Subject: Folding camera quadcopter for next season

Hello,

We import toys and sell them to three retail chains. They want a small quadcopter with a camera that folds up for a bag, flown by beginners indoors and outside in still air. We expect 200,000 a year. The chains reopen the price every spring, so we need an ex-works cost of 14 dollars with the battery, without handset or carton.

Open, with the rotors turning, it may measure 300 mm either way. Folded, it must fit our pouch of 165 x 150 x 65 mm. Our listing already states 132 g ready to fly, a 3.7 V battery, 18 W in hover and 12 minutes in the air. On a fresh charge, full thrust should be at least 1.4 times the weight.

It will hit furniture. An open arm must survive a sideways push of 15 N at its rotor, from either side. Parents should be able to change a broken blade with household tools.

The phone shows live 720p video and the craft takes 1080p stills. The user sets the view by hand, from level to at least 50 degrees down, and it stays there in flight. With the sticks released, the craft should hold its height and place, without satellite reception.

The battery comes out without tools, with a thumb force of no more than 8 N, and must not go in upside down. It charges outside the craft from the 5 V micro-USB lead that we already buy, within 8 hours.

Please send us a proposal, and tell us plainly where you fall short.

Regards,
Purchasing, toys

# The design

**Hovering on 19 W**

Mass comes first, because everything else hangs on it. My estimate is 56 g for the body with its boards, 35 g for the battery pack, 4 x 11 g for the arms with motors, 4 x 3 g for the rotors and 2 g for the camera head. With leads that is about 151 g, above the 132 g of the listing. I size the drive for 151 g, so each rotor carries 0.37 N in hover.

A rotor of 54.8 mm radius sweeps 0.0094 m². The ideal hover power is then 1.5 W each, 6 W in all. Ideal power rises as the diameter falls, so rotors of half the diameter, directly on small motors, would need 12 W before any loss, and about twice the listed 18 W after it. The large rotor wins, but it turns too slowly for a small motor, so it needs a gear. Brushless motors could drive it directly, but each needs its own three-phase controller. The price aim decides for brushed coreless motors, 8 x 23 mm, with one switching transistor each.

The motor runs free at 52,000 rpm on 3.7 V, which gives 0.68 mN m per ampere. An 11-tooth pinion drives a 50-tooth gear, 4.55 to 1. At full throttle I count on 5.5 mN m at 8,400 rpm. That asks 1.21 mN m of the motor; at 2.3 A it makes 1.56 mN m, and the rest covers gear and brush friction. I allow for a safety switch of at most 6 milliohms ahead of all four motors, which is not in the model yet. At that current 3.7 - 2.3 x 0.39 - 9.2 x 0.006 = 2.75 V is left for speed, enough for 8,500 rpm at the rotor. The shaft power of 4.8 W, with a rotor about 60% efficient, lifts some 60 gf, or 240 gf for four.

In hover, 6,600 rpm and 1.5 A need 2.72 V at each motor: 16.3 W for four. The video board adds up to 1.9 W, the flight board and lamps about 0.3 W, the safety switch 6² x 0.006 = 0.2 W, and the four flywheel diodes, at about 0.4 V for a quarter of the time, 0.6 W. Twelve minutes at 19.3 W take 3.9 Wh of the 4.4 Wh in a 1,200 mAh cell.

Each rotor turns on a 2 mm stainless shaft in two oiled bronze bushes, 16.9 mm apart between centres. Lift draws the gear's hub against the lower bush, so no separate thrust bearing is needed. The pinion is acetal and the gear nylon, a pair that can run dry.

**Four arms in one pouch**

The shafts stand 150 mm apart across and 160 mm along, which makes the open craft 260 x 270 mm. Long arms could fold one above the other, but a pod with its motor is 32 mm high, and a second with its rotor on top adds 42 mm. That breaks the 65 mm limit. Instead I keep the arms short, 38 mm from hinge to rotor, and let the body reach out in four fixed stubs. Front arms swing back and rear arms forward through 125 degrees, into a narrow waist. The pods then meet end to end with 5 mm between them, all at one level. All four arms can be the same moulding, which also serves the price.

Folded, the length is 149 mm from camera face to battery grip, the width about 130 mm over the laid-back blades, and the height 56 mm.

The arm's eye turns on a 7 mm post between the shells. An acetal leaf spring clicks into a notch at each end of the fold. I estimate that it lets go at 50 mN m, or 85 with friction, at least nine times the rotor's full torque reaction. In the folding direction a bump above about 1.3 to 2.2 N at the rotor therefore swings the arm in. In the other direction the arm meets a stop. There 15 N x 38 mm = 570 N mm acts on a lever of at most 6.9 mm, so the stop sees more than 80 N. For that reason a rib under the stop drops 0.7 mm behind the rim of the lower stub, and both shells carry the push. The arm itself, an 11 mm channel with 1.2 mm walls, bends at only about 6 MPa.

Two 0.8 mm leads run from each motor past the hinge post. Folding winds on about 12 mm (125 degrees at 5.5 mm radius), so an arch of slack lies in the body. A comb in the arm and a slot in the body grip the leads on either side of it, and keep any pull off the motor and the plug.

**What fills the body**

The battery takes the rear half. A hatch below would cost belly room that the downward camera and the end of the video board need, so the pack slides in from the tail. Its lower edges are bevelled 2.4 mm and its upper edges 0.8 mm; two wedges in the bay let only the lower ones pass. A sprung tongue in its lid catches behind the tail wall. The cell has 1 mm above it to swell.

The charger sits in the pack. I keep it to 0.3 A, because its losses, about 1.3 V x 0.3 A = 0.4 W, stay inside a closed plastic case. Charging then takes upward of 4 hours, which the brief allows.

The flight board lies mostly ahead of the battery, under a power button cut from the roof. It carries an inertial sensor and a barometer under foam. A bought optical-flow camera looks down through the belly. The nose camera is a bought 1080p module with its own JPEG encoder. Its housing turns through 60 degrees on two 3 mm pins, and two O-rings, squeezed from 1 mm to 0.75 mm, hold the setting.

A blocked motor draws several amperes, so the board limits each to 3 A, the rating of its plug, and then cuts all four. A 12 A fuse guards the cell against a short; full throttle takes 9.7 A.

**Making 200,000**

At this volume every plastic piece is injection moulded. Shells, arms and housings are ABS, and the blades are polypropylene, which bends where a stiffer plastic snaps. The walls are mostly 0.95 to 1.2 mm, the large faces are drafted, and the stub openings run down to the parting so that the core can form them. The rotor shaft is headed from wire, then knurled and ground. The pack is welded shut, so nobody opens it; 28 tapping screws in two sizes hold the shells, covers, flight board and blade caps.

Bushes, motors and geared shafts go into the arms first. The arms drop on the posts of the lower shell, and the springs go on their keys. The belly is filled and plugged up on the bench, then screwed on. Flight board, lamps, nose trim and plugs follow. The top shell closes over everything, with eight screws from below. Blades and caps go on next, and the battery slides in last. To change a blade, one undoes a single screw; to change an arm, one opens the shells.

**Against the brief**

- Open size: met, 260 x 270 mm against 300.
- Pouch: met, 149 x 130 x 56 mm in 165 x 150 x 65, with the blades laid back.
- Mass: missed, about 151 g against 132 g. Thinner shells are the first place to look. They will hardly yield 19 g from a 56 g body, though: can your listing be changed to the true weight?
- Battery voltage: met, one 3.7 V cell.
- Hover power: missed by the sum, 19.3 W against 18 W. Before release the shells must lose at least 10 g: 16.3 x (141 / 151)^1.5 + 3.0 = 17.7 W. The 0.3 W left must cover the losses in the motors' own transistors and shunts and any error in my masses, so the hover power has to be measured. Thinner walls may weaken the stops, so the 15 N test must be made on them.
- 12 minutes: to be tested. They take 3.9 of the cell's 4.4 Wh, so the landing at 3.5 V may leave no more than 0.5 Wh unused.
- Thrust: to be tested. 240 / 151 gives 1.6 on a fresh charge, but I expect only about 1.2 near the end, when it will climb lazily.
- 15 N at the rotor: to be tested. The stops are the weak spot; the stress in their ribs and rims, and in the arm's notched eye, has to be worked out first.
- Blade change: met, one screw and a small cross-head screwdriver.
- Video and stills: the module is rated for them; the radio link is to be tested.
- View: 60 degrees of tilt against 50, met. Holding it in flight is to be tested.
- Holding height and place: to be tested.
- Battery: the wedges refuse it upside down, met: they reach 2 mm into the corners, where its upper edges clear only 0.8 mm. The latch needs no tools and works out at 4 to 6 N against 8, to be tested.
- Charging: over 4 hours by the cell's capacity, within the 8; to be tested. The pack has a window for your micro-USB lead, but the socket must still be placed on the charger board.
- Cost: not costed, so the 14 dollars are not shown. Parts, moulding and assembly have to be priced before release. Brushed motors, one arm for four corners and moulded parts serve it.

Two more points stay open. The gears run dry and unsealed, so sand will wear them: the vents in the gear covers and arms need a mesh, and the gears a wear test with it. There is no stop button: the handset cuts the motors, but only pulling the battery isolates them. One shorted transistor could start a rotor near fingers, so the safety switch, a MOSFET on the flight board, must be added in the motors' common supply. It is to close only while the processor's main loop sends it pulses through a capacitor, from the handset's start to its stop. If the processor hangs, the pulses end and the switch opens; this is to be tested. The model's shells are still the heavier ones.

design.py (build123d, millimetres) builds the pieces and their assembly, and ends with product, the parts list, where each made piece names the folder of its shop programs. Part 1 of 3:

FILE: design.py
"""Folding camera quadcopter with four geared, brushed rotors. The nose points to -y."""
import math
from functools import cache

from build123d import *


# Mouldings
WALL = 1.0
TOP_WALL, LOWER_WALL, STUB_WALL = 1.2, 1.0, 1.2
DRAFT = 1.0
SHELL_DRAFT = 1.5
RIB_DRAFT = 0.6
RIB, THICK_RIB = 1.0, 1.35
PRESS = 0.04  # interference of pressed seats; what is pressed into a moulding has a knurl or lies between two shoulders
SLIP = 0.15  # clearance of trapped and glued seats

# Tapping screws: diameter, length, head diameter, head height
BIG_SCREW = (1.7, 5, 3.2, 1.4)
SMALL_SCREW = (1.4, 4, 2.7, 1.15)
BIG_PILOT, BIG_CLEAR, BIG_BOSS, BIG_WELL = 1.3, 1.9, 3.8, 3.7
SMALL_PILOT, SMALL_CLEAR, SMALL_BOSS, SMALL_WELL = 1.1, 1.6, 3.3, 3.1

# Rotor pattern. A corner is (side, end); its frame lies on the rotor shaft, with x outward along the arm.
ROTOR_X, ROTOR_Y = 75, 80
ARM_ANGLE = 37
CORNERS = {"front left": (-1, -1), "front right": (1, -1), "rear left": (-1, 1), "rear right": (1, 1)}
PIVOT_X = -38
FOLD = 125

# Body: right halves of the three plans that it is made of
PARTING_Z = 22
BOTTOM_Z = 10
FLOOR_Z = BOTTOM_Z + LOWER_WALL
BOTTOM_BEVEL = 3.5
NOSE_Y, TAIL_Y = -73, 58.2
FRONT_PLAN = [(14, NOSE_Y), (28.5, -62), (32, -28), (12, -10)]
WAIST_PLAN = [(22.6, -32), (22.6, 50), (21.5, TAIL_Y)]
REAR_PLAN = [(15, 22.6), (27.2, 31.8), (25.8, 51), (19, 57.3)]
CHIN = [(NOSE_Y, 16.7), (-65, BOTTOM_Z)]
# Roof: y, height of the ridge, slope of the shoulder
ROOF_ROWS = [(-75, 33.4, 0.1), (-70, 37.6, 0.12), (-64, 40.5, 0.16), (-57, 42.6, 0.21), (-49, 43.8, 0.24), (-39, 44.5, 0.26), (-27, 44.9, 0.27),
             (-13, 44.9, 0.27), (2, 44.6, 0.27), (17, 44, 0.27), (31, 43.1, 0.27), (43, 42.1, 0.27), (52, 40.9, 0.27), (60, 39.1, 0.27)]
CROWN_X, CROWN_DROP = 15.5, 0.8
CREASE_X, CREASE_Y, CREASE_LEAN, BAND_SLOPE = 26.3, -24, 0.055, 0.72
FLANK = (16, 0.95, 0.68)  # x, drop there, slope
HAUNCH, HAUNCH_RISE = (21, 4.3, 0.3), (31, 0.055)  # the haunches swell toward the cowls: from y, slope
COWL_X, COWL_D, COWL_Z, COWL_Y = 17.3, 7.4, 37.3, (45, 52, 57)
NOSE_SEAM, NOSE_SEAM_ROUND = [(13, -68.5), (24.6, -58.4), (31, -58.4)], 4
SEAM_W, SEAM_DEPTH = 0.6, 0.25
# Grilles: half width, y of the back wall's foot, z of the floor, slots, their pitch and width, z of their top
FRONT_GRILLE = (11.6, -56.8, 39.9, 10, 2.3, 1, 41.9)
REAR_GRILLE = (9.8, 50, 37.6, 6, 3.2, 1.9, 40)
GRILLE_DRAFT, GRILLE_CORNER, REAR_RAMP = 18, 0.8, 23
GILLS, GILL_SIZE, GILL_ANGLE = [(21, 34.5), (20.8, 41)], (7, 1.6), 8
BUTTON_Y, BUTTON_D, BUTTON_NECK, BUTTON_ROOT_Y, BUTTON_GAP = -39, 9.2, 4.2, -28, 0.8
BUTTON_TRAVEL, BUTTON_PLAY, BUTTON_DIP, PLUNGER_D, PLUNGER_Y = 0.25, 0.3, 2.2, 2.2, -42.3
BODY_SCREWS = [(25, -32), (19.7, 48)]
WELL_Z, BOSS_CORE = 28, 8
WALL_RIBS_Y = (-12, 4, 20)
LEAD_GRIP, GRIP_X, GRIP_Z = 1.5, 19, 18.5  # slots that wedge a pair of motor leads
SPRUE_AT, SPRUE_D = (-13, -9), 2.6

# Stubs and fold hinges
STUB_HALF, STUB_TIP_X, STUB_ROOT_X = 9, -30.3, -70
STUB_CORNER = (3.7, 4.5)
STUB_BOTTOM_Z, STUB_TOP_Z, STUB_BEVEL = 20, 34, 1.0
POST_D, POST_SHOULDER_D, POST_WEB_Z = 7, 9, 28
HINGE_PLAY = 0.2
SILL_Z, STOP_PAD_X = 23.9, 2.5
STOP_FOOT_Y, STOP_FOOT_PLAY, STOP_FOOT_LEAD = 6.4, 0.1, 0.2
GUSSET_X, GUSSET_Z = (-60, -52), 32.5
# Detent. At this angle the notch that holds one hand's arm open holds the other's folded, so each arm clicks twice only
BUMP_ANGLE, OVER_CENTRE = 180 - FOLD / 2, 2
NOTCH_APEX, NOTCH_FLOOR, NOTCH_FLANK = 4.15, 4.65, 42
BUMP_R, BUMP_AT = 0.8, 5.3  # the notch lifts the bump by 0.35, the eye by 0.95
LEAF_AT, LEAF_L, LEAF_T, LEAF_TIP_T, LEAF_Z, LEAF_H = 6.4, 10.5, 1.6, 1.2, 24.7, 6.6
LEAF_KEY, LEAF_KEY_H, LEAF_RIM = (7, 2.2), 5, 1.1

# Arm and pod
ARM_W, ARM_RIM_Z, ARM_TOP_Z, ARM_BEVEL = 11, 24.3, 31.6, 1.0
CHANNEL_END_X, EYE_RING_D, COMB_X = -34.6, 9.8, -26.6
POD_X, POD_R, POD_END_X, POD_END_HALF = 1.2, 13.1, -18.5, 6.7
POD_RIM_Z, POD_TOP_Z, POD_BEVEL = 16.2, 36.5, 1.2
VENT_ANGLES, VENT_W, VENT_R, VENT_Z = (72, 126, -72, -126), 2.2, 10.7, 33
RIDGE_W, RIDGE_Z = 7.6, 39.5
TOWER_D, TOWER_Z, TOWER_CEILING_Z, TOWER_ROOT_Z, TOWER_ROUND = 10.2, 46.2, 45, 33.5, 2.1
CROWN_SLOTS, CROWN_SLOT_W = [(0, 43), (60, 40.3), (-60, 40.3), (120, 42.5), (-120, 42.5)], 1.7
TUBE_D, TUBE_BORE, TUBE_Z = 5.9, 2.8, 20.2
SOCKET_D, SOCKET_Z, DUCT_W, DUCT_R, DUCT_BEND = 10.5, 26, 2.2, 5.4, 2.8
CRUSH_RIBS, CRUSH_RIB_W, CRUSH = 4, 1.2, 0.1
FINGER_Y, FINGER_D = 3.9, 1.4
LUG_X, LUG_H = 14.8, 4.7
ARM_SCREW_X, TONGUE_END_X, TONGUE_BOSS_Z = -22.3, -27.8, 20
FOOT_X, FOOT_D, FOOT_H = 8, 3, 1.4
COVER_VENTS_X, COVER_VENT = (-9, -4.5, 0, 4.5), (12, 2.2)
HEAD_RELIEF_D = 4.2  # the rotor shaft's head sinks into it when the hub rests on its bush

# Drive: coreless motor 8 x 23 with a 1 mm shaft, one spur stage
MOTOR_D, MOTOR_L, MOTOR_SHAFT_D, MOTOR_SHAFT_L, MOTOR_Z = 8, 23, 1, 3.8, 20.4
MODULE, PINION_TEETH, GEAR_TEETH, SHIFT, BACKLASH = 0.4, 11, 50, 0.3, 0.12
MOTOR_X = -MODULE * (PINION_TEETH + GEAR_TEETH) / 2
PINION_Z, PINION_W = 16.7, 3
GEAR_Z, GEAR_W, GEAR_HUB_D, GEAR_HUB_H, GEAR_RIM_R, SPOKES, SPOKE = 17.2, 2.4, 4.4, 2.6, 8.2, 5, (1.2, 1.4)
BUSH_BORE, BUSH_D, BUSH_L, BUSH_PROUD = 2.04, 4, 3, 0.3
SHAFT_D, SHAFT_SEAT_D, SHAFT_TIP_D, SHAFT_HEAD = 2, 2.1, 1.8, (3.2, 0.7)
SHAFT_SHOULDER_Z, SHAFT_TOP_Z = 40.2, 46.2

# Propeller
STEM_D, STEM_Z = 5.2, SHAFT_SHOULDER_Z
HUB_PLATE_Z, HUB_PLATE_T, HUB_PLATE_W, HUB_TOP_Z = 50.75, 1.4, 5.2, 55
BLADE_PIN_X, BLADE_PIN_D, BLADE_PLAY, BLADE_END_PLAY = 5.4, 2, 0.1, 0.15
CAP_L, CAP_W, CAP_T, CAP_WELL = 17, 8, 1.2, (3.6, 1.4)
GATE_RELIEF = 0.8  # a chamfer on the cap's boss, under which the gate marks of the blades swing free
BLADE_ROOT_T, BLADE_ROOT_W, BLADE_ROOT_L = 1.5, 5, 4.6
BLADE_Z = HUB_PLATE_Z + HUB_PLATE_T + (BLADE_END_PLAY + BLADE_ROOT_T) / 2
ROTOR_R = 54.8
# Blade: radius, leading edge, trailing edge, pitch angle, camber, thickness, thickness at the nose and ahead of the trailing bevel
# The pitch includes the 2.5 degrees that spinning takes out of it: 1.7 by the eye's play, the rest by twist.
BLADE_ROWS = [(8.6, 2.3, -2.3, 0, 0.03, 1.4, 1.2), (12.5, 3.3, -4, 12, 0.15, 1.6, 0.9), (17, 5, -7.6, 24, 0.6, 1.5, 0.82), (23, 6, -10.6, 25, 0.9, 1.35, 0.82), (30, 6, -11, 22.5, 0.9, 1.25, 0.82),
              (37, 5.4, -9.8, 20.5, 0.8, 1.15, 0.8), (44, 4.4, -8, 18.5, 0.6, 1.05, 0.8), (50, 2.8, -6.5, 17.5, 0.4, 0.95, 0.8), (ROTOR_R, 0, -4.8, 16.5, 0.1, 0.85, 0.8)]
AEROFOIL = [(0, 0), (0.12, 0.72), (0.3, 1), (0.65, 0.62), (1, 0)]  # share of the way from the round nose to the bevel, share of the swell
TRAILING_BEVEL, TRAILING_LAND = 1.2, 0.5
BLADE_SWING, BLADE_STOWED = 104, 75
BLADE_HEADING = {-1: 28, 1: 18}

# Nose trim and lamps
TRIM_SILL_Z, TRIM_STEP_X, TRIM_END_Y = 26.3, 19.5, -60.5
CHEEK_SEAMS_X = (13, TRIM_STEP_X)
TRIM_TOP = [(30, 31.3), (24, 35.5), (14, 32.6)]
TRIM_T, TRIM_GAP = 1.6, 0.1
EYE_X, EYE_Z, EYE_Y, EYE_D, EYE_SEAT = 24.2, 27.6, -60.6, 4.8, 3
ARCH_W, STATUS_Z, STATUS_Y = 4.8, 28.7, -68.1
LED_D = 3

# Camera
CAMERA_Y, CAMERA_Z, CAMERA_W, CAMERA_H, CAMERA_L, CAMERA_CORNER = -67.5, 18.3, 16.5, 10.5, 10, 2.4
CAMERA_TILT = 60
LENS_D, CAMERA_WALL, CAMERA_PIN_D, CAMERA_PIN_X, CAMERA_LIP = 5.6, 1.15, 3, 11.3, 1.7
RING_CORD, RING_GAP = 1, 0.75
BAY_X, BAY_BACK_Y, BAY_TOP_Z, BAY_CORNER = CAMERA_W / 2 + RING_GAP, -59, 24.2, 1.5

# Belly
BELLY_PLAN = [(13.2, -67), (17, -53), (17, 11), (14, 15)]
BELLY_Z, BELLY_BEVEL, BELLY_FRONT = 2.5, 1.2, [(-66.2, BOTTOM_Z), (-57.2, 2.5)]
EAR_X, EAR_Y = 12.9, (-69.3, -62.5)
BELLY_SCREWS = [(13, -48), (12, 9.8)]
BELLY_VENTS_Y, BELLY_VENT = (-51, -47, -43, -39, -35, -31), (12, 1.4)
FLOW_Y, FLOW_SIZE, FLOW_H, FLOW_LENS_D = -1, 8, 3.2, 5
VIDEO_SIZE, VIDEO_Y, VIDEO_T, SOCKET_TAIL = (21, 42), -33, 0.8, 2.3
VIDEO_Z = BELLY_Z + WALL + 1 + SOCKET_TAIL - VIDEO_T  # the tails of its link socket end 1 mm over the floor
VIDEO_HOLES, BOARD_PIN_D = [(-8.3, -18.5), (8.3, 18.5)], 1.5
RIBBON_SOCKETS_Y, RIBBON_WAYS, RIBBON_PITCH = (-17.6, 17.6), (16, 6), 0.5
VIDEO_LINK_AT = (-4.5, 7.7)
FLOOR_WINDOWS = [(-31.4, 20, 16.4), (-11.3, 14, 9.6), (7.5, 14, 8)]  # y, width, length

# Battery
PACK_W, PACK_Y0, PACK_Y1, PACK_Z0, PACK_SEAM_Z, PACK_Z1, PACK_WALL = 32.6, -17, 71.5, 11.5, 20, 24.7, 0.95
PACK_CORNER, PACK_BEVEL, KEY_BEVEL = 3.2, 0.8, 2.4  # only the lower edges are bevelled enough to pass the keys of the bay
PACK_PLAY, PACK_SIDE_PLAY, CATCH_PLAY = 0.3, 0.2, 0.4
CELL_SIZE, CELL_Y, TAPE_SIZE, CUSHION_SIZE = (30, 42, 10), 19.6, (22, 32, 0.3), (26, 1, 7)  # the lid leaves the cell 1 mm to swell
BULKHEADS_Y = (-3.25, 41.9)
CELL_PADS, CELL_LEAD_Z = [(0.4, 3.6), (6.8, 3.6)], 22
WELD_RIDGE, WELD_LAND_Z = (0.7, 0.3, 0.2), PACK_SEAM_Z - 0.15  # foot, height and crest of the ridge
BRIDGE_Y, BRIDGE_LEAD, GUIDE_H, STOP_Z = (-5, 2), (2, 0.9), 3, 17.2
ROOF_RIB_END_Y, TAIL_RIB_X, KEY_L = 46, 11.7, 5
LATCH_W, LATCH_T, LATCH_ROOT_Y, LATCH_TIP_Y, LATCH_BARB, LATCH_DIP = 14, 1.5, 43, 69, 1.2, 8
THUMB_RIBS, THUMB_PITCH, THUMB_RIB = 3, 2.5, (1.4, 2.4)
CHARGER_SIZE, CHARGER_Y, CHARGER_Z, CHARGER_T = (29, 12), -9.95, 17.6, 0.8
CHARGER_HOLES, CHARGER_RIBS_X = [(-12.3, 3.2), (12.3, 3.2)], (-12.3, -1.8, 12.3)
CHARGE_LAMP_AT, CHARGE_WINDOW_D = (-3.2, 2.9), 1.6
POWER_X, POWER_SIZE, CONTACT_PITCH, CONTACT, CONTACT_MOUTH = 5.2, (11.4, 6, 4.5), 2.5, (0.6, 3.6, 2.4), 1.9
PLUG_DEPTH, PLUG_FLANGE, CRADLE_Z, CRADLE_PLAY = 4, (13.4, 2), 24, 0.05
USB_X, USB_WINDOW = -6.6, (8.4, 3.2)

# Flight board. Places on a board are measured from its middle.
FLIGHT_SIZE, FLIGHT_Y, FLIGHT_Z, FLIGHT_T, BOARD_CORNER = (36, 48), -32, 28, 0.8, 2
FLIGHT_SCREWS, SWITCH_POST_D = [(14.5, 10), (14.5, -21)], 2.6
MOTOR_SOCKETS = {"front left": (-12.9, 21.2), "rear left": (-4.3, 21.2), "rear right": (4.3, 21.2), "front right": (12.9, 21.2)}
LAMP_SOCKET_AT, LINK_SOCKET_AT = (0, -21), (15.2, -1)
BAROMETER_AT, FOAM_SIZE, FOAM_CORNER, FOAM_T, FOAM_HOLE = (-12.5, -14.5), 8, 1, 2, 4.5
SWITCH_W, SWITCH_H, SWITCH_BODY_H, SWITCH_KNOB_D = 6, 9.5, 3.5, 3.5
# Plug families: pitch, length beyond the outer pins, depth, height
EH = (2.5, 5, 3.8, 6)
PICO = (1.25, 3, 3.2, 4.2)
PLUG_PROUD = 1.6
AERIAL_AT, AERIAL_L, AERIAL_D, AERIAL_SPLAY = (-16.8, -5), 29, 0.8, 2
FOIL_AT, FOIL_SIZE, RADIO_JACK = (12.8, -29), (3.6, 24, 0.3), (4.5, 2.7, 2.4)
LEAD_D, MOTOR_LEAD_D, CELL_LEAD_D, RIBBON_T = 0.7, 0.8, 1.2, 0.3
VOLTS, MOTOR_AMPS, VIDEO_AMPS = 3.7, 2.3, 0.5

LEAF_KEY_AT = (LEAF_AT, LEAF_L + LEAF_RIM + LEAF_KEY[0] / 2)
LOW = (Align.CENTER, Align.CENTER, Align.MIN)
HIGH = (Align.CENTER, Align.CENTER, Align.MAX)
FLIGHT_TOP_Z = FLIGHT_Z + FLIGHT_T
VIDEO_TOP_Z = VIDEO_Z + VIDEO_T
CHARGER_TOP_Z = CHARGER_Z + CHARGER_T
TUNNEL_X, TUNNEL_Z = PACK_W / 2 + PACK_SIDE_PLAY, PACK_Z1 + PACK_PLAY
POWER_PLUG_Y = PACK_Y0 - 0.2 - PLUG_DEPTH / 2
CELL_Z = PACK_Z0 + PACK_WALL + TAPE_SIZE[2]


# Forms that many pieces share


def lean(height, angle=DRAFT):
    return abs(height) * math.tan(math.radians(angle))


def both(points):
    """Each point, and its image on the left."""
    return [(side * x, *rest) for x, *rest in points for side in (-1, 1)]


def outline(half, inset=0):
    """A sketch that is symmetric about y, from its right half."""
    with BuildSketch() as sketch:
        Polygon(*half, *[(-x, y) for x, y in reversed(half)], align=None)
        if inset:
            offset(amount=-inset, kind=Kind.INTERSECTION)
    return sketch.sketch


def drafted(sketch, z0, z1, angle=DRAFT):
    """The sketch stands at z0 and narrows toward z1."""
    way, face = Vector(0, 0, math.copysign(1, z1 - z0)), Pos(0, 0, z0) * sketch.face()
    with BuildPart() as form:
        extrude(face, amount=abs(z1 - z0), dir=way)
        if angle:
            sides = [f for f in form.faces() if abs(f.normal_at().Z) < 0.5]
            draft(sides, Plane((0, 0, z0), z_dir=way), angle)
    return form.part


def block(x0, x1, y0, y1, z0, z1, angle=0):
    """A box that has these sizes at z0 and narrows toward z1."""
    with BuildSketch() as base:
        with Locations(((x0 + x1) / 2, (y0 + y1) / 2)):
            Rectangle(abs(x1 - x0), abs(y1 - y0))
    return drafted(base.sketch, z0, z1, angle)


def rib(x0, x1, y0, y1, root, tip, angle=RIB_DRAFT):
    """A rib, or the steel that forms a window: these sizes at its tip, thicker toward its root."""
    more = lean(tip - root, angle)
    return block(min(x0, x1) - more, max(x0, x1) + more, min(y0, y1) - more, max(y0, y1) + more, root, tip, angle)


def peg(d, root, tip, angle=RIB_DRAFT):
    """A boss, or the pin that cores a hole: this diameter at its tip, thicker toward its root."""
    with BuildPart() as form:
        with BuildSketch(Plane.XZ):
            Polygon((0, root), (d / 2 + lean(tip - root, angle), root), (d / 2, tip), (0, tip), align=None)
        revolve(axis=Axis.Z)
    return form.part


def oblong(length, width, root, tip, angle=RIB_DRAFT):
    """A round-ended rib along y: these sizes at its tip, thicker toward its root."""
    more = 2 * lean(tip - root, angle)
    with BuildSketch() as base:
        SlotOverall(length + more, width + more, rotation=90)
    return drafted(base.sketch, root, tip, angle)


def turned(*profile):
    with BuildPart() as form:
        with BuildSketch(Plane.XZ):
            Polygon(*profile, align=None)
        revolve(axis=Axis.Z)
    return form.part


def bore(d, mouth, floor, lead=0.3, angle=0):
    """A hole with a lead-in at its mouth."""
    way, r = math.copysign(1, floor - mouth), d / 2 + lean(floor - mouth, angle)
    return turned((0, mouth), (r + lead, mouth), (r, mouth + way * lead), (d / 2, floor), (0, floor))


def pin(d, root, tip, lead=0.25):
    """A plain pin with a chamfered tip."""
    way = math.copysign(1, tip - root)
    return turned((0, root), (d / 2, root), (d / 2, tip - way * lead), (d / 2 - lead, tip), (0, tip))


def across(profile, x0, x1):
    """A side view (y, z), drawn out from x0 to x1."""
    with BuildPart() as form:
        with BuildSketch(Plane.YZ.offset(x0)):
            Polygon(*profile, align=None)
        extrude(amount=x1 - x0, dir=(1, 0, 0))
    return form.part


def lengthwise(sketch, y0, y1):
    """A front view (x, z), drawn out from y0 to y1."""
    with BuildPart() as form:
        extrude(Plane.XZ.offset(-y0) * sketch.face(), amount=y1 - y0, dir=(0, 1, 0))
    return form.part


def arch(width, z0, centre):
    """A round-topped opening that widens a little toward z0."""
    r, a = width / 2, math.radians(2 * DRAFT)
    x, z = r * math.cos(a), centre + r * math.sin(a)
    foot = x + lean(z - z0, 2 * DRAFT)
    with BuildSketch() as sketch:
        with BuildLine():
            Polyline((-x, z), (-foot, z0), (foot, z0), (x, z))
            ThreePointArc((x, z), (0, centre + r), (-x, z))
        make_face()
    return sketch.sketch


def bevelled(sketch, z0, z1, bevel, inset=0, angle=DRAFT):
    """A drafted form whose far edge is chamfered; the chamfer of an inset form keeps the wall even."""
    with BuildPart() as form:
        add(drafted(sketch, z0, z1, angle))
        chamfer(form.faces().sort_by(Axis.Z)[-1 if z1 > z0 else 0].edges(), bevel - inset * (2 - math.sqrt(2)))
    return form.part


def under(line, inset):
    """All that lies under a slope (y, z) which falls toward the tail, and inset beyond it."""
    (y0, z0), (y1, z1) = line
    slope = (z1 - z0) / (y1 - y0)
    up = inset * math.hypot(1, slope)
    return across([(y0 - 10, z0 - 10 * slope + up), (y1 + 10, z1 + 10 * slope + up), (y0 - 10, z1 + 10 * slope + up)], -40, 40)


def heading(corner):
    side, end = CORNERS[corner]
    return math.degrees(math.atan2(end * math.sin(math.radians(ARM_ANGLE)), side * math.cos(math.radians(ARM_ANGLE))))


def station(corner):
    side, end = CORNERS[corner]
    return Location((side * ROTOR_X, end * ROTOR_Y, 0), (0, 0, heading(corner)))


def hand(corner):
    """1 where the arm folds clockwise, so that the closed side of its stub is +y; these rotors turn clockwise too."""
    side, end = CORNERS[corner]
    return side * end


def pivot(corner):
    return station(corner) * Pos(PIVOT_X, 0, 0)


def detent(corner):
    """The frame of a detent spring: x points from the hinge to the bump. It is turned over for the other hand."""
    return pivot(corner) * Rot(0, 0, hand(corner) * BUMP_ANGLE)


def leaf_key(corner):
    return detent(corner) * Pos(LEAF_KEY_AT[0], hand(corner) * LEAF_KEY_AT[1])


# The skin of the body. With an inset, each form gives the room inside its wall.


def roof(section, inset):
    """Lofts a section, given as the falls from the ridge on its right side, along the roof's rows."""
    with BuildPart() as form:
        for k, (y, z, shoulder) in enumerate(ROOF_ROWS):
            before, after = ROOF_ROWS[max(k - 1, 0)], ROOF_ROWS[min(k + 1, len(ROOF_ROWS) - 1)]
            slope, falls = section(y, shoulder)
            ridge = z - inset * math.hypot(1, slope, (after[1] - before[1]) / (after[0] - before[0]))
            right = [(x, ridge - fall) for x, fall in falls[1:]]
            left = [(-x, h) for x, h in right]
            with BuildSketch(Plane.XZ.offset(-y)):
                with BuildLine():
                    ThreePointArc(left[0], (0, ridge - falls[0][1]), right[0])
                    Polyline(*right, (right[-1][0], 0), (left[-1][0], 0), *reversed(left))
                make_face()
        loft()
    return form.part


@cache
def crown_roof(inset):
    def section(y, shoulder):
        crease = CREASE_X + (y - CREASE_Y) * CREASE_LEAN - 0.3 * inset
        fall = CROWN_DROP + (crease - CROWN_X) * shoulder
        return shoulder, [(0, 0), (CROWN_X, CROWN_DROP), (crease, fall), (crease + 12, fall + 12 * BAND_SLOPE)]

    return roof(section, inset)


def pitched_roof(facet, inset, rise=(0, 0)):
    x, drop, slope = facet

    def section(y, shoulder):
        fall = drop - max(y - rise[0], 0) * rise[1]
        return slope, [(0, fall - 10 * slope), (x - 6, fall - 6 * slope), (x + 12, fall + 12 * slope)]

    return roof(section, inset)


def stub_plan(inset):
    with BuildSketch() as sketch:
        side = [(STUB_ROOT_X, STUB_HALF), (STUB_TIP_X - STUB_CORNER[0], STUB_HALF), (STUB_TIP_X, STUB_HALF - STUB_CORNER[1])]
        Polygon(*[(x, -y) for x, y in side], *reversed(side), align=None)
        if inset:
            offset(amount=-inset, kind=Kind.INTERSECTION)
    return sketch.sketch


def cowl(inset):
    """The round nacelle on each corner of the tail, with its pointed front."""
    r, (tip, mouth, back) = COWL_D / 2 - inset, COWL_Y
    with BuildPart() as form:
        add(lengthwise(arch(2 * r, COWL_Z - 4, COWL_Z), mouth + inset, back - inset))
        if not inset:
            with Locations(Location((0, mouth + 0.5, COWL_Z - 0.4), (90, 0, 0))):
                Cone(r - 0.6, 1.2, mouth - tip, align=LOW)
    return form.part


def scoop(half, y0, y1, floor, top, inset):
    """A drafted recess with round corners; these sizes at its floor."""
    more = inset * math.tan(math.radians(45 - GRILLE_DRAFT / 2)) + lean(top - floor + inset, GRILLE_DRAFT)
    with BuildSketch() as mouth:
        with Locations((0, (y0 + y1) / 2)):
            RectangleRounded(2 * (half + more), y1 - y0 + 2 * more, GRILLE_CORNER + more)
    return drafted(mouth.sketch, top, floor - inset, GRILLE_DRAFT)


def grille_recesses(inset):
    half, back, z = FRONT_GRILLE[:3]
    rear_half, rear_back, rear_z = REAR_GRILLE[:3]
    with BuildPart() as rear:
        add(scoop(rear_half, rear_back - 16, rear_back, rear_z, rear_z + 9, inset))
        add(under([(rear_back - 12, rear_z + lean(12, REAR_RAMP)), (rear_back, rear_z)], -inset), mode=Mode.SUBTRACT)
    return [scoop(half, back - 10, back, z, z + 7, inset), rear.part]


def grille_slots():
    return [rib(x - width / 2, x + width / 2, back - 0.5, back + 3, z - 2, top, DRAFT)
            for _, back, z, count, pitch, width, top in (FRONT_GRILLE, REAR_GRILLE) for x in ((k - (count - 1) / 2) * pitch for k in range(count))]


@cache
def top_skin(inset):
    tower = lambda plan: drafted(outline(plan, inset), PARTING_Z, 50, SHELL_DRAFT)
    with BuildPart() as haunches:
        add(tower(REAR_PLAN))
        add(pitched_roof(HAUNCH, inset, HAUNCH_RISE), mode=Mode.INTERSECT)
    with BuildPart() as cowls:
        with Locations(*both([(COWL_X, 0)])):
            add(cowl(inset))
    with BuildPart() as skin:
        add(tower(WAIST_PLAN))
        add(pitched_roof(FLANK, inset), mode=Mode.INTERSECT)
        add(tower(FRONT_PLAN))
        add(haunches.part)
        add(crown_roof(inset), mode=Mode.INTERSECT)
        add(cowls.part)
        with Locations(*map(station, CORNERS)):
            add(bevelled(stub_plan(inset), PARTING_Z, STUB_TOP_Z - inset, STUB_BEVEL, inset))
        add(grille_recesses(inset), mode=Mode.SUBTRACT)
    return skin.part


def fork_opening(corner):
    """What the arm sweeps in its stub. The two ends of the opening are the stops."""
    half, fold, turn = ARM_W / 2 + lean(ARM_RIM_Z - PARTING_Z) + 0.02, math.radians(FOLD), hand(corner)
    along, aside = Vector(math.cos(fold), -math.sin(fold)), Vector(-math.sin(fold), -math.cos(fold))
    points = [(0, half), (12, half), (12, -12), tuple(aside * half + along * 18)[:2], tuple(aside * half)[:2]]
    with BuildSketch() as sweep_:
        Polygon(*[(x, turn * y) for x, y in points][::-turn], align=None)
    return pivot(corner) * drafted(sweep_.sketch, PARTING_Z, ARM_TOP_Z + HINGE_PLAY)


def stop_foot(corner):
    """A rib under the open stop. Its end drops in behind the rim of the lower stub, so that both shells take a push on the arm"""
    turn, tip = hand(corner), STUB_BOTTOM_Z + STUB_WALL + STOP_FOOT_PLAY
    with BuildPart() as foot:
        add(bevelled(stub_plan(STUB_WALL / 2), PARTING_Z, STUB_TOP_Z - STUB_WALL / 2, STUB_BEVEL))
        add(bevelled(stub_plan(STUB_WALL + STOP_FOOT_PLAY), PARTING_Z, tip, STOP_FOOT_LEAD))
        add(rib(PIVOT_X, STUB_TIP_X, turn * STOP_FOOT_Y, turn * STUB_HALF, STUB_TOP_Z, tip), mode=Mode.INTERSECT)
    return station(corner) * foot.part


def trim_window():
    top = [(x, z + TRIM_GAP) for x, z in TRIM_TOP]
    return lengthwise(outline([(top[0][0], PARTING_Z - 1), *top]), NOSE_Y - 2, TRIM_END_Y + TRIM_GAP)


def tail_window():
    return rib(-TUNNEL_X, TUNNEL_X, TAIL_Y - 3, TAIL_Y + 2, PARTING_Z - 1, TUNNEL_Z, DRAFT)


def roof_openings():
    """The slit that frees the power button, and the gills."""
    with BuildSketch() as slits:
        for more, mode in ((BUTTON_GAP, Mode.ADD), (0, Mode.SUBTRACT)):
            with Locations((0, BUTTON_Y)):
                Circle(BUTTON_D / 2 + more, mode=mode)
                Rectangle(BUTTON_NECK + 2 * more, BUTTON_ROOT_Y - BUTTON_Y, align=(Align.CENTER, Align.MIN), mode=mode)
        for x, y in both(GILLS):
            with Locations((x, y)):
                SlotOverall(*GILL_SIZE, rotation=-math.copysign(GILL_ANGLE, x))
    with BuildPart() as openings:
        extrude(Plane.XY.offset(STUB_TOP_Z + 0.5) * slits.sketch, amount=13)
    return openings.part


def roof_marks():
    """The panel seam across the nose, and the power symbol on the button."""
    with BuildSketch() as marks:
        with BuildLine():
            course = [*[(-x, y) for x, y in reversed(NOSE_SEAM)], *NOSE_SEAM]
            for shift in (0, SEAM_W):
                FilletPolyline(*[(x, y + shift) for x, y in course], radius=NOSE_SEAM_ROUND)
            for x, y in (course[0], course[-1]):
                Line((x, y), (x, y + SEAM_W))
        make_face()
        with Locations((0, BUTTON_Y)):
            Circle(BUTTON_D / 3)
            Circle(BUTTON_D / 3 - SEAM_W, mode=Mode.SUBTRACT)
            Rectangle(4 * SEAM_W, BUTTON_D / 2, align=(Align.CENTER, Align.MIN), mode=Mode.SUBTRACT)
            Rectangle(SEAM_W, BUTTON_D / 2.5, align=(Align.CENTER, Align.MIN))
    with BuildPart() as grooves:
        extrude(Plane.XY.offset(STUB_TOP_Z) * marks.sketch, amount=13)
        add(crown_roof(SEAM_DEPTH), mode=Mode.SUBTRACT)
    return grooves.part


@cache
def make_top_shell():
    with BuildPart() as fittings:
        with Locations(*both(BODY_SCREWS)):
            add(peg(BIG_BOSS, 46, WELL_Z))
        for corner in CORNERS:  # these keep the detent springs on their keys
            with Locations(leaf_key(corner)):
                add(rib(-LEAF_KEY[1], LEAF_KEY[1], -THICK_RIB / 2, THICK_RIB / 2, STUB_TOP_Z, LEAF_Z + LEAF_H + 0.1))
            with Locations(pivot(corner)):  # this backs the open stop
                add(rib(STOP_PAD_X, STUB_HALF, hand(corner) * (ARM_W / 2 - 0.5), hand(corner) * STUB_HALF, STUB_TOP_Z, ARM_RIM_Z))
        add([*map(fork_opening, CORNERS)], mode=Mode.SUBTRACT)
        for corner in ("front left", "front right"):  # beside the trim's window, gussets lead a push on the open stop into the roof
            with Locations(station(corner)):
                add(rib(*GUSSET_X, hand(corner) * (STUB_HALF - STUB_WALL - TOP_WALL / 2), hand(corner) * (STUB_HALF - TOP_WALL / 2), 46, GUSSET_Z))
        with Locations(*map(pivot, CORNERS)):
            add(peg(BIG_BOSS, STUB_TOP_Z, POST_WEB_Z))
        with Locations((0, PLUNGER_Y)):
            add(peg(PLUNGER_D, 46, FLIGHT_TOP_Z + SWITCH_H + BUTTON_PLAY))
        # Ribs that hold the battery down, without a gap from the mouth to the bridge
        for x, in both([(TAIL_RIB_X,)]):
            add(rib(x - TOP_WALL / 2, x + TOP_WALL / 2, ROOF_RIB_END_Y - 2, TAIL_Y, 46, TUNNEL_Z))
        with BuildPart():
            add(rib(-TOP_WALL / 2, TOP_WALL / 2, BRIDGE_Y[1] + 0.2, ROOF_RIB_END_Y, 46, TUNNEL_Z, 0.55))
            add(across([(ROOF_RIB_END_Y - 2, TUNNEL_Z), (ROOF_RIB_END_Y + 1, TUNNEL_Z), (ROOF_RIB_END_Y + 1, TUNNEL_Z + 1.5)], -RIB, RIB), mode=Mode.SUBTRACT)
        add(top_skin(WALL / 2), mode=Mode.INTERSECT)
    with BuildPart() as shell:
        add(top_skin(0))
        add(top_skin(TOP_WALL), mode=Mode.SUBTRACT)
        add([*map(fork_opening, CORNERS), trim_window(), tail_window()], mode=Mode.SUBTRACT)
        add(grille_slots(), mode=Mode.SUBTRACT)
        add(roof_openings(), mode=Mode.SUBTRACT)
        add(roof_marks(), mode=Mode.SUBTRACT)
        add(fittings.part)
        add([*map(stop_foot, CORNERS)])
        with Locations(*both(BODY_SCREWS)):
            add(bore(BIG_PILOT - 2 * lean(BOSS_CORE - BIG_SCREW[1], RIB_DRAFT), WELL_Z, WELL_Z + BOSS_CORE, angle=RIB_DRAFT), mode=Mode.SUBTRACT)
        with Locations(*map(pivot, CORNERS)):
            add(bore(BIG_PILOT, POST_WEB_Z, STUB_TOP_Z - WALL, angle=RIB_DRAFT), mode=Mode.SUBTRACT)
    return shell.part


def camera_bay(inset):
    """The recess under the nose, with a groove on each side for the camera's pins."""
    recess = lambda half: rib(-half - inset, half + inset, NOSE_Y - 3, BAY_BACK_Y + inset, BOTTOM_Z - 1, BAY_TOP_Z + inset)
    with BuildPart() as room:
        add(recess(BAY_X))
        fillet(room.edges().filter_by(Axis.Y).group_by(Axis.Z)[-1], BAY_CORNER + inset)
    with BuildPart() as bay:
        with Locations(Location((0, CAMERA_Y, 0), (0, 0, 90))):
            add(lengthwise(arch(CAMERA_PIN_D + HINGE_PLAY + 2 * inset, BOTTOM_Z - 1, CAMERA_Z), -CAMERA_W, CAMERA_W))
        add(recess(CAMERA_PIN_X + HINGE_PLAY), mode=Mode.INTERSECT)
        add(room.part)
    return bay.part


def nose_wall():
    """Where the lower shell rises above the parting, up to the trim."""
    return rib(-TRIM_STEP_X + 2 * TRIM_GAP, TRIM_STEP_X - 2 * TRIM_GAP, NOSE_Y - 30, BAY_BACK_Y + 2, PARTING_Z, TRIM_SILL_Z - TRIM_GAP, DRAFT)


@cache
def lower_skin(inset):
    rim, stout = TRIM_SILL_Z, inset * STUB_WALL / LOWER_WALL
    with BuildPart() as skin:
        for plan in (FRONT_PLAN, WAIST_PLAN, REAR_PLAN):
            with BuildPart() as hull:
                add(drafted(outline(plan, inset - lean(rim - PARTING_Z, SHELL_DRAFT)), rim, BOTTOM_Z + inset, SHELL_DRAFT))
                bilge = [edge for edge in hull.faces().sort_by(Axis.Z)[0].edges() if edge.center().Y > FRONT_PLAN[1][1]]
                chamfer(bilge, BOTTOM_BEVEL - inset * (2 - math.sqrt(2)))
        with Locations(*map(station, CORNERS)):
            add(drafted(stub_plan(stout), PARTING_Z, STUB_BOTTOM_Z + stout))
        add(under(CHIN, inset), mode=Mode.SUBTRACT)
        add(camera_bay(inset), mode=Mode.SUBTRACT)
    return skin.part


def screw_wells(inset):
    """Counterbores from below: in the hinge posts, and beside the flight board and the battery."""
    return [*(pivot(corner) * peg(BIG_WELL + 2 * inset, STUB_BOTTOM_Z, POST_WEB_Z - WALL + inset) for corner in CORNERS),
            *(Pos(x, y) * peg(BIG_WELL + 2 * inset, BOTTOM_Z, WELL_Z - WALL + inset) for x, y in both(BODY_SCREWS))]


def post_cores(inset):
    """These hollow the hinge posts and the screw posts of the flight board from below."""
    return [*(pivot(corner) * peg(POST_D - 2 * STUB_WALL + 2 * inset, STUB_BOTTOM_Z, ARM_RIM_Z - STUB_WALL + inset) for corner in CORNERS),
            *(Pos(x, FLIGHT_Y + y) * peg(BIG_CLEAR - 0.3 + 2 * inset, BOTTOM_Z, BOTTOM_Z + 4.5 + inset) for x, y in both(FLIGHT_SCREWS))]


def tunnel():
    """The room under the bridge over the battery, open through the floor, with a lead-in toward the tail."""
    back, (long, high) = BRIDGE_Y[1], BRIDGE_LEAD
    with BuildPart() as room:
        add(rib(-TUNNEL_X, TUNNEL_X, *BRIDGE_Y, BOTTOM_Z - 1, TUNNEL_Z + high))
        add(across([(BRIDGE_Y[0] - 1, TUNNEL_Z), (back - long, TUNNEL_Z), (back + long, TUNNEL_Z + 2 * high), (BRIDGE_Y[0] - 1, TUNNEL_Z + 2 * high)], -PACK_W, PACK_W), mode=Mode.SUBTRACT)
    return room.part


def battery_mouth():
    return block(-TUNNEL_X, TUNNEL_X, TAIL_Y - BOTTOM_BEVEL - 0.6, TAIL_Y + 2, BOTTOM_Z - 1, PARTING_Z + 1)


def bay_keys():
    """Wedges in the lower corners of the bay's mouth. A pack that is upside down butts on them."""
    reach, corner = KEY_BEVEL - 0.4, PACK_W / 2 - lean(PACK_SEAM_Z - PACK_Z0)
    outer, base, mouth = TUNNEL_X + 0.6, FLOOR_Z - 0.5, TAIL_Y - BOTTOM_BEVEL - 0.7
    with BuildSketch() as wedge:
        Polygon((corner - reach - PACK_Z0 + base, base), (outer, base), (outer, PACK_Z0 + reach + outer - corner), align=None)
    key = lengthwise(wedge.sketch, mouth - KEY_L, mouth)
    return [key, key.mirror(Plane.YZ)]


def cradle():
    """The battery plug slides down into it by its flange, so that no push or pull of the pack reaches the solder."""
    half, front, base = PLUG_FLANGE[0] / 2 + CRADLE_PLAY, -PLUG_DEPTH / 2 - CRADLE_PLAY, FLOOR_Z - 0.5
    lip, neck = front + PLUG_FLANGE[1] + 2 * CRADLE_PLAY, POWER_SIZE[0] / 2 + CRADLE_PLAY
    shut = lean(CHARGER_TOP_Z - base, RIB_DRAFT)  # the play is that at the plug's foot
    with BuildPart() as form:
        add(rib(-half - RIB, half + RIB, front - RIB - 0.1, PLUG_DEPTH / 2 - 0.2, base, CRADLE_Z))
        add(rib(shut - half, half - shut, front + shut, lip - shut, CRADLE_Z, base), mode=Mode.SUBTRACT)
        add(rib(shut - neck, neck - shut, lip - 1, PLUG_DEPTH, CRADLE_Z, base), mode=Mode.SUBTRACT)
        add(block(-half - 0.4, half + 0.4, front - 0.4, lip + 0.4, CRADLE_Z, CRADLE_Z - 0.8, 30), mode=Mode.SUBTRACT)
    return Pos(POWER_X, POWER_PLUG_Y) * form.part


def sill(corner):
    """The wall under the arm at the tip of a stub. It keeps the motor leads inside the fork."""
    turn = hand(corner)
    with BuildPart() as wall:
        add(drafted(stub_plan(0), PARTING_Z, SILL_Z))
        add(drafted(stub_plan(STUB_WALL - lean(SILL_Z - PARTING_Z)), SILL_Z, PARTING_Z), mode=Mode.SUBTRACT)
        add(block(STUB_TIP_X - STUB_CORNER[0] + 0.2, 0, -turn * (STUB_HALF - 1), turn * (ARM_W / 2 - 0.1), PARTING_Z, SILL_Z, DRAFT), mode=Mode.INTERSECT)
    return station(corner) * wall.part


@cache
def make_lower_shell():
    wall_x, side_x = TUNNEL_X + lean(TUNNEL_Z - BOTTOM_Z, RIB_DRAFT) + 0.07, WAIST_PLAN[0][0] - TOP_WALL
    well_x, well_y = BODY_SCREWS[1]
    with BuildPart() as spare:
        add(block(-70, 70, -90, 90, PARTING_Z, 30))
        add(nose_wall(), mode=Mode.SUBTRACT)
    with BuildPart() as cheek_seams:
        for x, in both([(x,) for x in CHEEK_SEAMS_X]):
            add(block(x - SEAM_W / 2, x + SEAM_W / 2, NOSE_Y - 1, CHIN[1][0] - 3, BOTTOM_Z, PARTING_Z))
        add(lower_skin(SEAM_DEPTH), mode=Mode.SUBTRACT)
    with BuildPart() as ribs:
        for side in (-1, 1):
            add(rib(side * wall_x, side * (wall_x + THICK_RIB), PACK_Y0 - 1, TAIL_Y, BOTTOM_Z, PACK_Z0 + GUIDE_H))  # battery guides
            add(rib(side * 8, side * (8 + RIB), BRIDGE_Y[1] + 1, TAIL_Y, BOTTOM_Z, PACK_Z0))  # rails
            add(rib(side * 8, side * (8 + RIB), PACK_Y0 - 1, BRIDGE_Y[0] - 1, BOTTOM_Z, PACK_Z0))
            add(rib(side * 11.2, side * (wall_x + THICK_RIB), PACK_Y0 - 0.05 - THICK_RIB, PACK_Y0 - 0.05, BOTTOM_Z, STOP_Z))  # battery stops
            add(rib(side * (wall_x + 0.3), side * well_x, well_y - 2.6, well_y + 2.6, BOTTOM_Z, PACK_Z0 + GUIDE_H - 0.1))  # ties the guide to the rear screw well
            for y in WALL_RIBS_Y:
                add(rib(side * (side_x - 1.5), side * (side_x + 1), y - THICK_RIB / 2, y + THICK_RIB / 2, BOTTOM_Z, PARTING_Z))
            for y in (WALL_RIBS_Y[0], WALL_RIBS_Y[-1]):  # these grip the motor leads behind their loops of slack
                add(rib(side * (wall_x + 0.2), side * side_x, y - THICK_RIB / 2, y + THICK_RIB / 2, BOTTOM_Z, PARTING_Z))
                add(rib(side * (GRIP_X - LEAD_GRIP / 2), side * (GRIP_X + LEAD_GRIP / 2), y - 2, y + 2, PARTING_Z, GRIP_Z), mode=Mode.SUBTRACT)
        add(lower_skin(WALL / 2), mode=Mode.INTERSECT)
    with BuildPart() as shell:
        add(lower_skin(0))
        add(lower_skin(LOWER_WALL), mode=Mode.SUBTRACT)
        add([spare.part, cheek_seams.part], mode=Mode.SUBTRACT)
        add(ribs.part)
        # Bridge over the battery
        add(rib(-wall_x - THICK_RIB, wall_x + THICK_RIB, BRIDGE_Y[0] + 0.3, BRIDGE_Y[1] - 0.3, FLOOR_Z - 0.5, TUNNEL_Z + THICK_RIB))
        add([tunnel(), battery_mouth()], mode=Mode.SUBTRACT)
        add([*bay_keys(), cradle()])
        add([*map(sill, CORNERS)])
        for side in (-1, 1):
            for y in WALL_RIBS_Y:  # these locate the top shell
                add(block(side * (side_x - 1.4), side * (side_x - 0.1), y - THICK_RIB / 2, y + THICK_RIB / 2, PARTING_Z, PARTING_Z + 1.8, DRAFT))
            add(rib(side * 5, side * (5 + THICK_RIB), NOSE_Y + TRIM_T + 0.15, NOSE_Y + 4.5, BAY_TOP_Z + WALL / 2, STATUS_Z + 2))  # behind the trim
            add(rib(side * 4, side * 5, NOSE_Y + 0.3, NOSE_Y + 2, BAY_TOP_Z + WALL / 2, CAMERA_Z + CAMERA_H / 2 - 0.05))  # the camera's level stop
        # Saddle of the status lamp
        add(block(-ARCH_W / 2 + TRIM_GAP, ARCH_W / 2 - TRIM_GAP, NOSE_Y + 0.3, STATUS_Y - 1, BAY_TOP_Z + WALL / 2, STATUS_Z - 0.1, DRAFT))
        with Locations(Location((0, STATUS_Y, STATUS_Z), (90, 0, 0))):
            Cylinder(LED_D / 2 + 0.02, 6, align=LOW, mode=Mode.SUBTRACT)
        # Hinge posts, and the keys of the detent springs
        tray = STUB_BOTTOM_Z + WALL / 2
        for corner in CORNERS:
            with Locations(pivot(corner)):
                add(peg(POST_SHOULDER_D, tray, ARM_RIM_Z - HINGE_PLAY / 2))
                add(peg(POST_D, tray, ARM_TOP_Z + HINGE_PLAY))
                add(bore(BIG_BOSS + 0.15, ARM_TOP_Z + HINGE_PLAY, POST_WEB_Z, 0.5, RIB_DRAFT), mode=Mode.SUBTRACT)
            with Locations(leaf_key(corner)):
                add(oblong(*(size + 0.8 for size in LEAF_KEY), tray, LEAF_Z))
                add(oblong(*(size - PRESS for size in LEAF_KEY), LEAF_Z, LEAF_Z + LEAF_KEY_H))
        # Screw wells, board posts, and the bosses of the belly cover
        with Locations(*both(BODY_SCREWS)):
            add(peg(BIG_WELL + 2 * LOWER_WALL, FLOOR_Z - 0.5, WELL_Z))
        add(screw_wells(0), mode=Mode.SUBTRACT)
        with Locations(*both(BODY_SCREWS), *map(pivot, CORNERS)):
            Cylinder(BIG_CLEAR / 2, 2 * (WELL_Z + 1), mode=Mode.SUBTRACT)
        with Locations(*[(x, FLIGHT_Y + y) for x, y in both(FLIGHT_SCREWS)]):
            add(peg(BIG_BOSS, FLOOR_Z - 0.5, FLIGHT_Z))
            add(bore(BIG_PILOT, FLIGHT_Z, FLIGHT_Z - BIG_SCREW[1], angle=RIB_DRAFT), mode=Mode.SUBTRACT)
        add(post_cores(0), mode=Mode.SUBTRACT)
        with Locations((0, PLUNGER_Y)):  # this takes the finger's force from the switch
            add(peg(SWITCH_POST_D, FLOOR_Z - 0.5, FLIGHT_Z))
        with Locations(*both(BELLY_SCREWS)):
            add(peg(BIG_BOSS - 0.2, FLOOR_Z - 0.5, BELLY_Z + WALL))
            add(bore(BIG_PILOT, BELLY_Z + WALL, BELLY_Z + WALL + BIG_SCREW[1], angle=RIB_DRAFT), mode=Mode.SUBTRACT)
        with Locations(SPRUE_AT):  # the stub of the sprue, which also props the belly cover
            add(peg(SPRUE_D, FLOOR_Z - 0.5, BELLY_Z + WALL))
        with Locations(*[(-x, VIDEO_Y + y) for x, y in VIDEO_HOLES]):  # these hold the video board down
            add(peg(BOARD_PIN_D + 0.5, FLOOR_Z - 0.5, VIDEO_TOP_Z + 0.05))
        with BuildSketch(Plane.XY.offset(BOTTOM_Z)):  # way for leads and cooling air
            for y, width, length in FLOOR_WINDOWS:
                with Locations((0, y)):
                    RectangleRounded(width, length, 2)
        extrude(amount=LOWER_WALL, mode=Mode.SUBTRACT)
    return shell.part


def nose_face(inset):
    """The plan of the nose, upright."""
    return drafted(outline(FRONT_PLAN, inset), BOTTOM_Z, 40, 0)


@cache
def make_nose_trim():
    edge_x = TRIM_TOP[0][0]
    with BuildPart() as trim:
        add(lengthwise(outline([(TRIM_STEP_X, TRIM_SILL_Z), (TRIM_STEP_X, PARTING_Z + TRIM_GAP), (edge_x, PARTING_Z + TRIM_GAP), *TRIM_TOP]), NOSE_Y - 1, TRIM_END_Y))
        add(nose_face(0), mode=Mode.INTERSECT)
        add(nose_face(TRIM_T), mode=Mode.SUBTRACT)
        with BuildPart():  # tabs that lie behind the two shells
            for side in (-1, 1):
                add(block(side * 7, side * 11, NOSE_Y, NOSE_Y + 4, TRIM_TOP[-1][1] - 1.5, TRIM_TOP[-1][1] + 1.1))
                add(block(side * 21, side * 25, NOSE_Y, TRIM_END_Y, PARTING_Z - 1.5, PARTING_Z + 1.5))
            add(nose_face(TRIM_T), mode=Mode.INTERSECT)
            add(nose_face(TRIM_T + WALL), mode=Mode.SUBTRACT)
        eyes = [Location((x, EYE_Y, z), (90, 0, 0)) for x, z in both([(EYE_X, EYE_Z)])]
        with BuildPart(mode=Mode.PRIVATE) as holders:
            with Locations(*eyes):
                add(peg(EYE_D + 1.4, 9, 1))
            add(nose_face(WALL / 2), mode=Mode.INTERSECT)
        add(holders.part)
        with Locations(*eyes):
            add(turned((0, 0), ((LED_D + SLIP) / 2, 0), ((LED_D + SLIP) / 2, EYE_SEAT), (EYE_D / 2, EYE_SEAT + 1.6), (EYE_D / 2 + 0.2, 10), (0, 10)), mode=Mode.SUBTRACT)
        add(lengthwise(arch(ARCH_W, TRIM_SILL_Z - 1, STATUS_Z), NOSE_Y - 1, NOSE_Y + 3), mode=Mode.SUBTRACT)
    return trim.part


@cache
def belly_skin(inset):
    with BuildPart() as skin:
        add(bevelled(outline(BELLY_PLAN, inset), BOTTOM_Z, BELLY_Z + inset, BELLY_BEVEL, inset, SHELL_DRAFT))
        add(under(BELLY_FRONT, inset), mode=Mode.SUBTRACT)
    return skin.part


def belly_ear():
    """Side view of the cheek that lies under the chin on each side of the camera."""
    on = lambda line, y: line[0][1] + (y - line[0][0]) * (line[1][1] - line[0][1]) / (line[1][0] - line[0][0])
    tip, root = EAR_Y
    return [(tip, on(CHIN, tip) - 0.1), (tip, on(BELLY_FRONT, tip) - 0.5), (root, on(BELLY_FRONT, root) - 0.5), (root, BOTTOM_Z - 0.1), (CHIN[1][0], BOTTOM_Z - 0.1)]

@cache
def make_belly_cover():
    floor, r = BELLY_Z + WALL, CAMERA_PIN_D / 2
    with BuildPart() as cover:
        add(belly_skin(0))
        add(belly_skin(WALL), mode=Mode.SUBTRACT)
        # Prongs that close the bearings of the camera
        for side in (-1, 1):
            add(across(belly_ear(), *sorted((side * (BAY_X - 0.1), side * EAR_X))))
            with BuildPart():
                add(block(side * (BAY_X - 0.05), side * (CAMERA_PIN_X + 0.1), CAMERA_Y - r - 0.1, CAMERA_Y + r + 0.1, BOTTOM_Z - 1, CAMERA_Z - 0.3, RIB_DRAFT))
                add(under(BELLY_FRONT, 0), mode=Mode.SUBTRACT)
        with Locations(Location((0, CAMERA_Y, CAMERA_Z), (0, 90, 0))):
            Cylinder(r + HINGE_PLAY / 2, 3 * CAMERA_PIN_X, mode=Mode.SUBTRACT)
        with Locations(*both(BELLY_SCREWS)):  # feet round the screw heads
            add(peg(BIG_WELL + 2 * RIB - 0.3, BELLY_Z + WALL / 2, 0, DRAFT))
            add(peg(BIG_WELL - 0.3, 0, BELLY_Z, DRAFT), mode=Mode.SUBTRACT)
            Cylinder(BIG_CLEAR / 2, 2 * (floor + 0.1), mode=Mode.SUBTRACT)
        with Locations(*[(x, VIDEO_Y + y) for x, y in VIDEO_HOLES]):
            add(peg(BOARD_PIN_D + 1.2, floor - 0.5, VIDEO_Z))
            add(pin(BOARD_PIN_D - SLIP, VIDEO_Z, VIDEO_TOP_Z + 0.8))
        with Locations(*[(-x, VIDEO_Y + y) for x, y in VIDEO_HOLES]):
            add(peg(BOARD_PIN_D + 0.5, floor - 0.5, VIDEO_Z))
        with Locations((0, FLOW_Y, floor)):  # pocket and bezel of the downward camera
            Box(FLOW_SIZE + SLIP + 2 * RIB, FLOW_SIZE + SLIP + 2 * RIB, 2, align=LOW)
            Box(FLOW_SIZE + SLIP, FLOW_SIZE + SLIP, 2, align=LOW, mode=Mode.SUBTRACT)
        with Locations((0, FLOW_Y)):
            add(peg(FLOW_LENS_D + 2.4, BELLY_Z, BELLY_Z - 1, 20))
            add(bore(FLOW_LENS_D + 0.2, BELLY_Z - 1, floor), mode=Mode.SUBTRACT)
        with BuildSketch(Plane.XY.offset(BELLY_Z)):
            with Locations(*[(0, y) for y in BELLY_VENTS_Y]):
                SlotOverall(*BELLY_VENT)
        extrude(amount=WALL, mode=Mode.SUBTRACT)
    return cover.part


# Arm and drive


def pod_plan(inset):
    """A circle round the gear, drawn out along tangents to the end that the arm joins."""
    a = math.atan2(POD_END_HALF, POD_END_X - POD_X) - math.acos(POD_R / math.hypot(POD_END_X - POD_X, POD_END_HALF))
    r, end = POD_R - inset, POD_END_X - POD_X + inset
    x, y, half = r * math.cos(a), r * math.sin(a), (r - end * math.cos(a)) / math.sin(a)
    with BuildSketch() as sketch:
        with BuildLine():
            Polyline((POD_X + x, y), (POD_X + end, half), (POD_X + end, -half), (POD_X + x, -y))
            ThreePointArc((POD_X + x, -y), (POD_X + r, 0), (POD_X + x, y))
        make_face()
    return sketch.sketch


def pod(inset):
    return bevelled(pod_plan(inset), POD_RIM_Z, POD_TOP_Z - inset, POD_BEVEL, inset)


def channel(inset):
    """The way of the leads, which ends round the eye."""
    with BuildPart() as room:
        add(block(CHANNEL_END_X - STUB_WALL + inset, MOTOR_X, inset - ARM_W / 2, ARM_W / 2 - inset, ARM_RIM_Z, ARM_TOP_Z - inset, DRAFT))
        with Locations((PIVOT_X, 0)):
            add(peg(EYE_RING_D - 2 * (STUB_WALL - inset), ARM_TOP_Z, ARM_RIM_Z), mode=Mode.SUBTRACT)
    return room.part


def pod_door():
    """The gap in the end of the pod, under the arm, which the gear cover closes."""
    return rib(POD_END_X - 1, POD_END_X + 2, -ARM_W / 2, ARM_W / 2, POD_RIM_Z, ARM_RIM_Z)


def lead_duct(wall, root):
    """From the brush cap the leads bend down in it, clear of the can's rim. With a wall, it is the blister on the tower."""
    with BuildPart() as duct:
        add(domed(2 * (DUCT_R + wall), TOWER_CEILING_Z + wall, DUCT_BEND + wall, root))
        add(rib(-2 * DUCT_R, -1, -DUCT_W / 2 - wall, DUCT_W / 2 + wall, root, TOWER_Z), mode=Mode.INTERSECT)
    return duct.part


def motor_seat():
    rear = MOTOR_Z + MOTOR_L
    with BuildPart() as seat:
        with Locations((MOTOR_X, 0)):
            add(bore(MOTOR_D + 0.1, SOCKET_Z, rear, 0.1, RIB_DRAFT))  # seat for a coreless motor 8 x 23
            with PolarLocations((MOTOR_D - CRUSH) / 2, CRUSH_RIBS, 180 / CRUSH_RIBS):
                add(across([(0.3, SOCKET_Z), (1, SOCKET_Z), (1, rear), (0, rear), (0, SOCKET_Z + 1)], -CRUSH_RIB_W / 2, CRUSH_RIB_W / 2).rotate(Axis.Z, -90), mode=Mode.SUBTRACT)
            add(peg(MOTOR_D - 1.6, rear - 1, TOWER_CEILING_Z))
            add(lead_duct(0, SOCKET_Z))
        add(rib(POD_END_X, MOTOR_X, -DUCT_W / 2 - 0.3, DUCT_W / 2 + 0.3, SOCKET_Z, ARM_TOP_Z - STUB_WALL))
    return seat.part


def ridge_room():
    return rib(MOTOR_X + SOCKET_D / 2 + 0.2, -TUBE_D / 2 - 0.2, WALL - RIDGE_W / 2 + 0.3, RIDGE_W / 2 - WALL - 0.3, POD_TOP_Z - WALL - 0.5, RIDGE_Z - WALL, DRAFT)


def domed(d, top, radius, root=TOWER_ROOT_Z):
    with BuildPart() as tower:
        add(peg(d, root, top, DRAFT))
        fillet(tower.faces().sort_by(Axis.Z)[-1].edges(), radius)
    return tower.part


def pod_vents():
    return [*(Pos(POD_X, 0) * Rot(0, 0, a) * rib(VENT_R, POD_R + 3, -VENT_W / 2, VENT_W / 2, POD_TOP_Z + 1, VENT_Z, 2) for a in VENT_ANGLES),
            *(Pos(MOTOR_X, 0) * Rot(0, 0, a) * rib(MOTOR_D / 2 - 0.9, TOWER_D / 2 + 0.7, -CROWN_SLOT_W / 2, CROWN_SLOT_W / 2, TOWER_Z + 1, z, 2) for a, z in CROWN_SLOTS)]


@cache
def make_arm():
    ceiling = POD_TOP_Z - WALL / 2
    with BuildSketch() as beam:
        SlotCenterToCenter(MOTOR_X - PIVOT_X, ARM_W)
    with BuildSketch() as ridge:
        SlotCenterToCenter(-MOTOR_X, RIDGE_W)
    with BuildSketch() as notch:
        flank = [(r, lean(r - NOTCH_APEX, NOTCH_FLANK)) for r in (NOTCH_FLOOR, ARM_W / 2 + 0.5)]
        Polygon(*[(r, -t) for r, t in flank], *reversed(flank), align=None)
    with BuildPart() as arm:
        add(pod(0))
        with Locations(((MOTOR_X + PIVOT_X) / 2, 0)):
            add(bevelled(beam.sketch, ARM_RIM_Z, ARM_TOP_Z, ARM_BEVEL - 0.3))
        with Locations((MOTOR_X / 2, 0)):
            add(bevelled(ridge.sketch, ceiling, RIDGE_Z, 0.8))
        with Locations((MOTOR_X, 0)):
            add(domed(TOWER_D, TOWER_Z, TOWER_ROUND))
            add(lead_duct(WALL - 0.05, ARM_TOP_Z - WALL / 2))
        add([pod(WALL), channel(STUB_WALL), pod_door(), ridge_room()], mode=Mode.SUBTRACT)
        # Bearing tube, motor socket and screw bosses
        add(peg(TUBE_D, ceiling, TUBE_Z))
        with Locations((MOTOR_X, 0)):
            add(peg(SOCKET_D, ceiling, SOCKET_Z))
        add(rib(POD_END_X + 0.8, MOTOR_X, -3.2, 3.2, ceiling, ARM_TOP_Z - STUB_WALL))
        add(rib(MOTOR_X, 0, -RIB / 2, RIB / 2, RIDGE_Z - WALL / 2, SOCKET_Z + 1))
        add(motor_seat(), mode=Mode.SUBTRACT)
        add(peg(TUBE_BORE, TUBE_Z, RIDGE_Z), mode=Mode.SUBTRACT)
        add(bore(BUSH_D - PRESS, TUBE_Z, TUBE_Z + BUSH_L - BUSH_PROUD, 0.2), mode=Mode.SUBTRACT)  # seats for sintered bushes 2 x 4 x 3
        add(bore(BUSH_D - PRESS, RIDGE_Z, RIDGE_Z - BUSH_L + BUSH_PROUD, 0.2), mode=Mode.SUBTRACT)
        with Locations((ARM_SCREW_X, 0)):
            add(peg(SMALL_BOSS, ARM_TOP_Z - WALL / 2, ARM_RIM_Z))
            add(bore(SMALL_PILOT, ARM_RIM_Z, ARM_RIM_Z + SMALL_SCREW[1], 0.2, RIB_DRAFT), mode=Mode.SUBTRACT)
        comb = ARM_W / 2 - STUB_WALL - LEAD_GRIP  # the leads are wedged between this rib and the wall, so no pull reaches the brush cap
        add(rib(COMB_X - THICK_RIB / 2, COMB_X + THICK_RIB / 2, -comb, comb, ARM_TOP_Z - WALL / 2, ARM_RIM_Z + 0.2))
        with Locations((LUG_X, 0)):
            add(peg(SMALL_BOSS, POD_RIM_Z, POD_RIM_Z + LUG_H))
            add(bore(SMALL_PILOT, POD_RIM_Z, POD_RIM_Z + LUG_H - WALL, 0.2, RIB_DRAFT), mode=Mode.SUBTRACT)
        add(pod_vents(), mode=Mode.SUBTRACT)
        # Eye, with two detent notches. They lie past the stops, so that the spring presses the arm against these
        with Locations((PIVOT_X, 0)):
            add(bore(POST_D + HINGE_PLAY, ARM_RIM_Z, ARM_TOP_Z, 0.3, RIB_DRAFT), mode=Mode.SUBTRACT)
            with Locations(*[Rot(0, 0, angle) for angle, in both([(BUMP_ANGLE - OVER_CENTRE,)])]):
                add(drafted(notch.sketch, ARM_TOP_Z, ARM_RIM_Z, RIB_DRAFT), mode=Mode.SUBTRACT)
    return arm.part
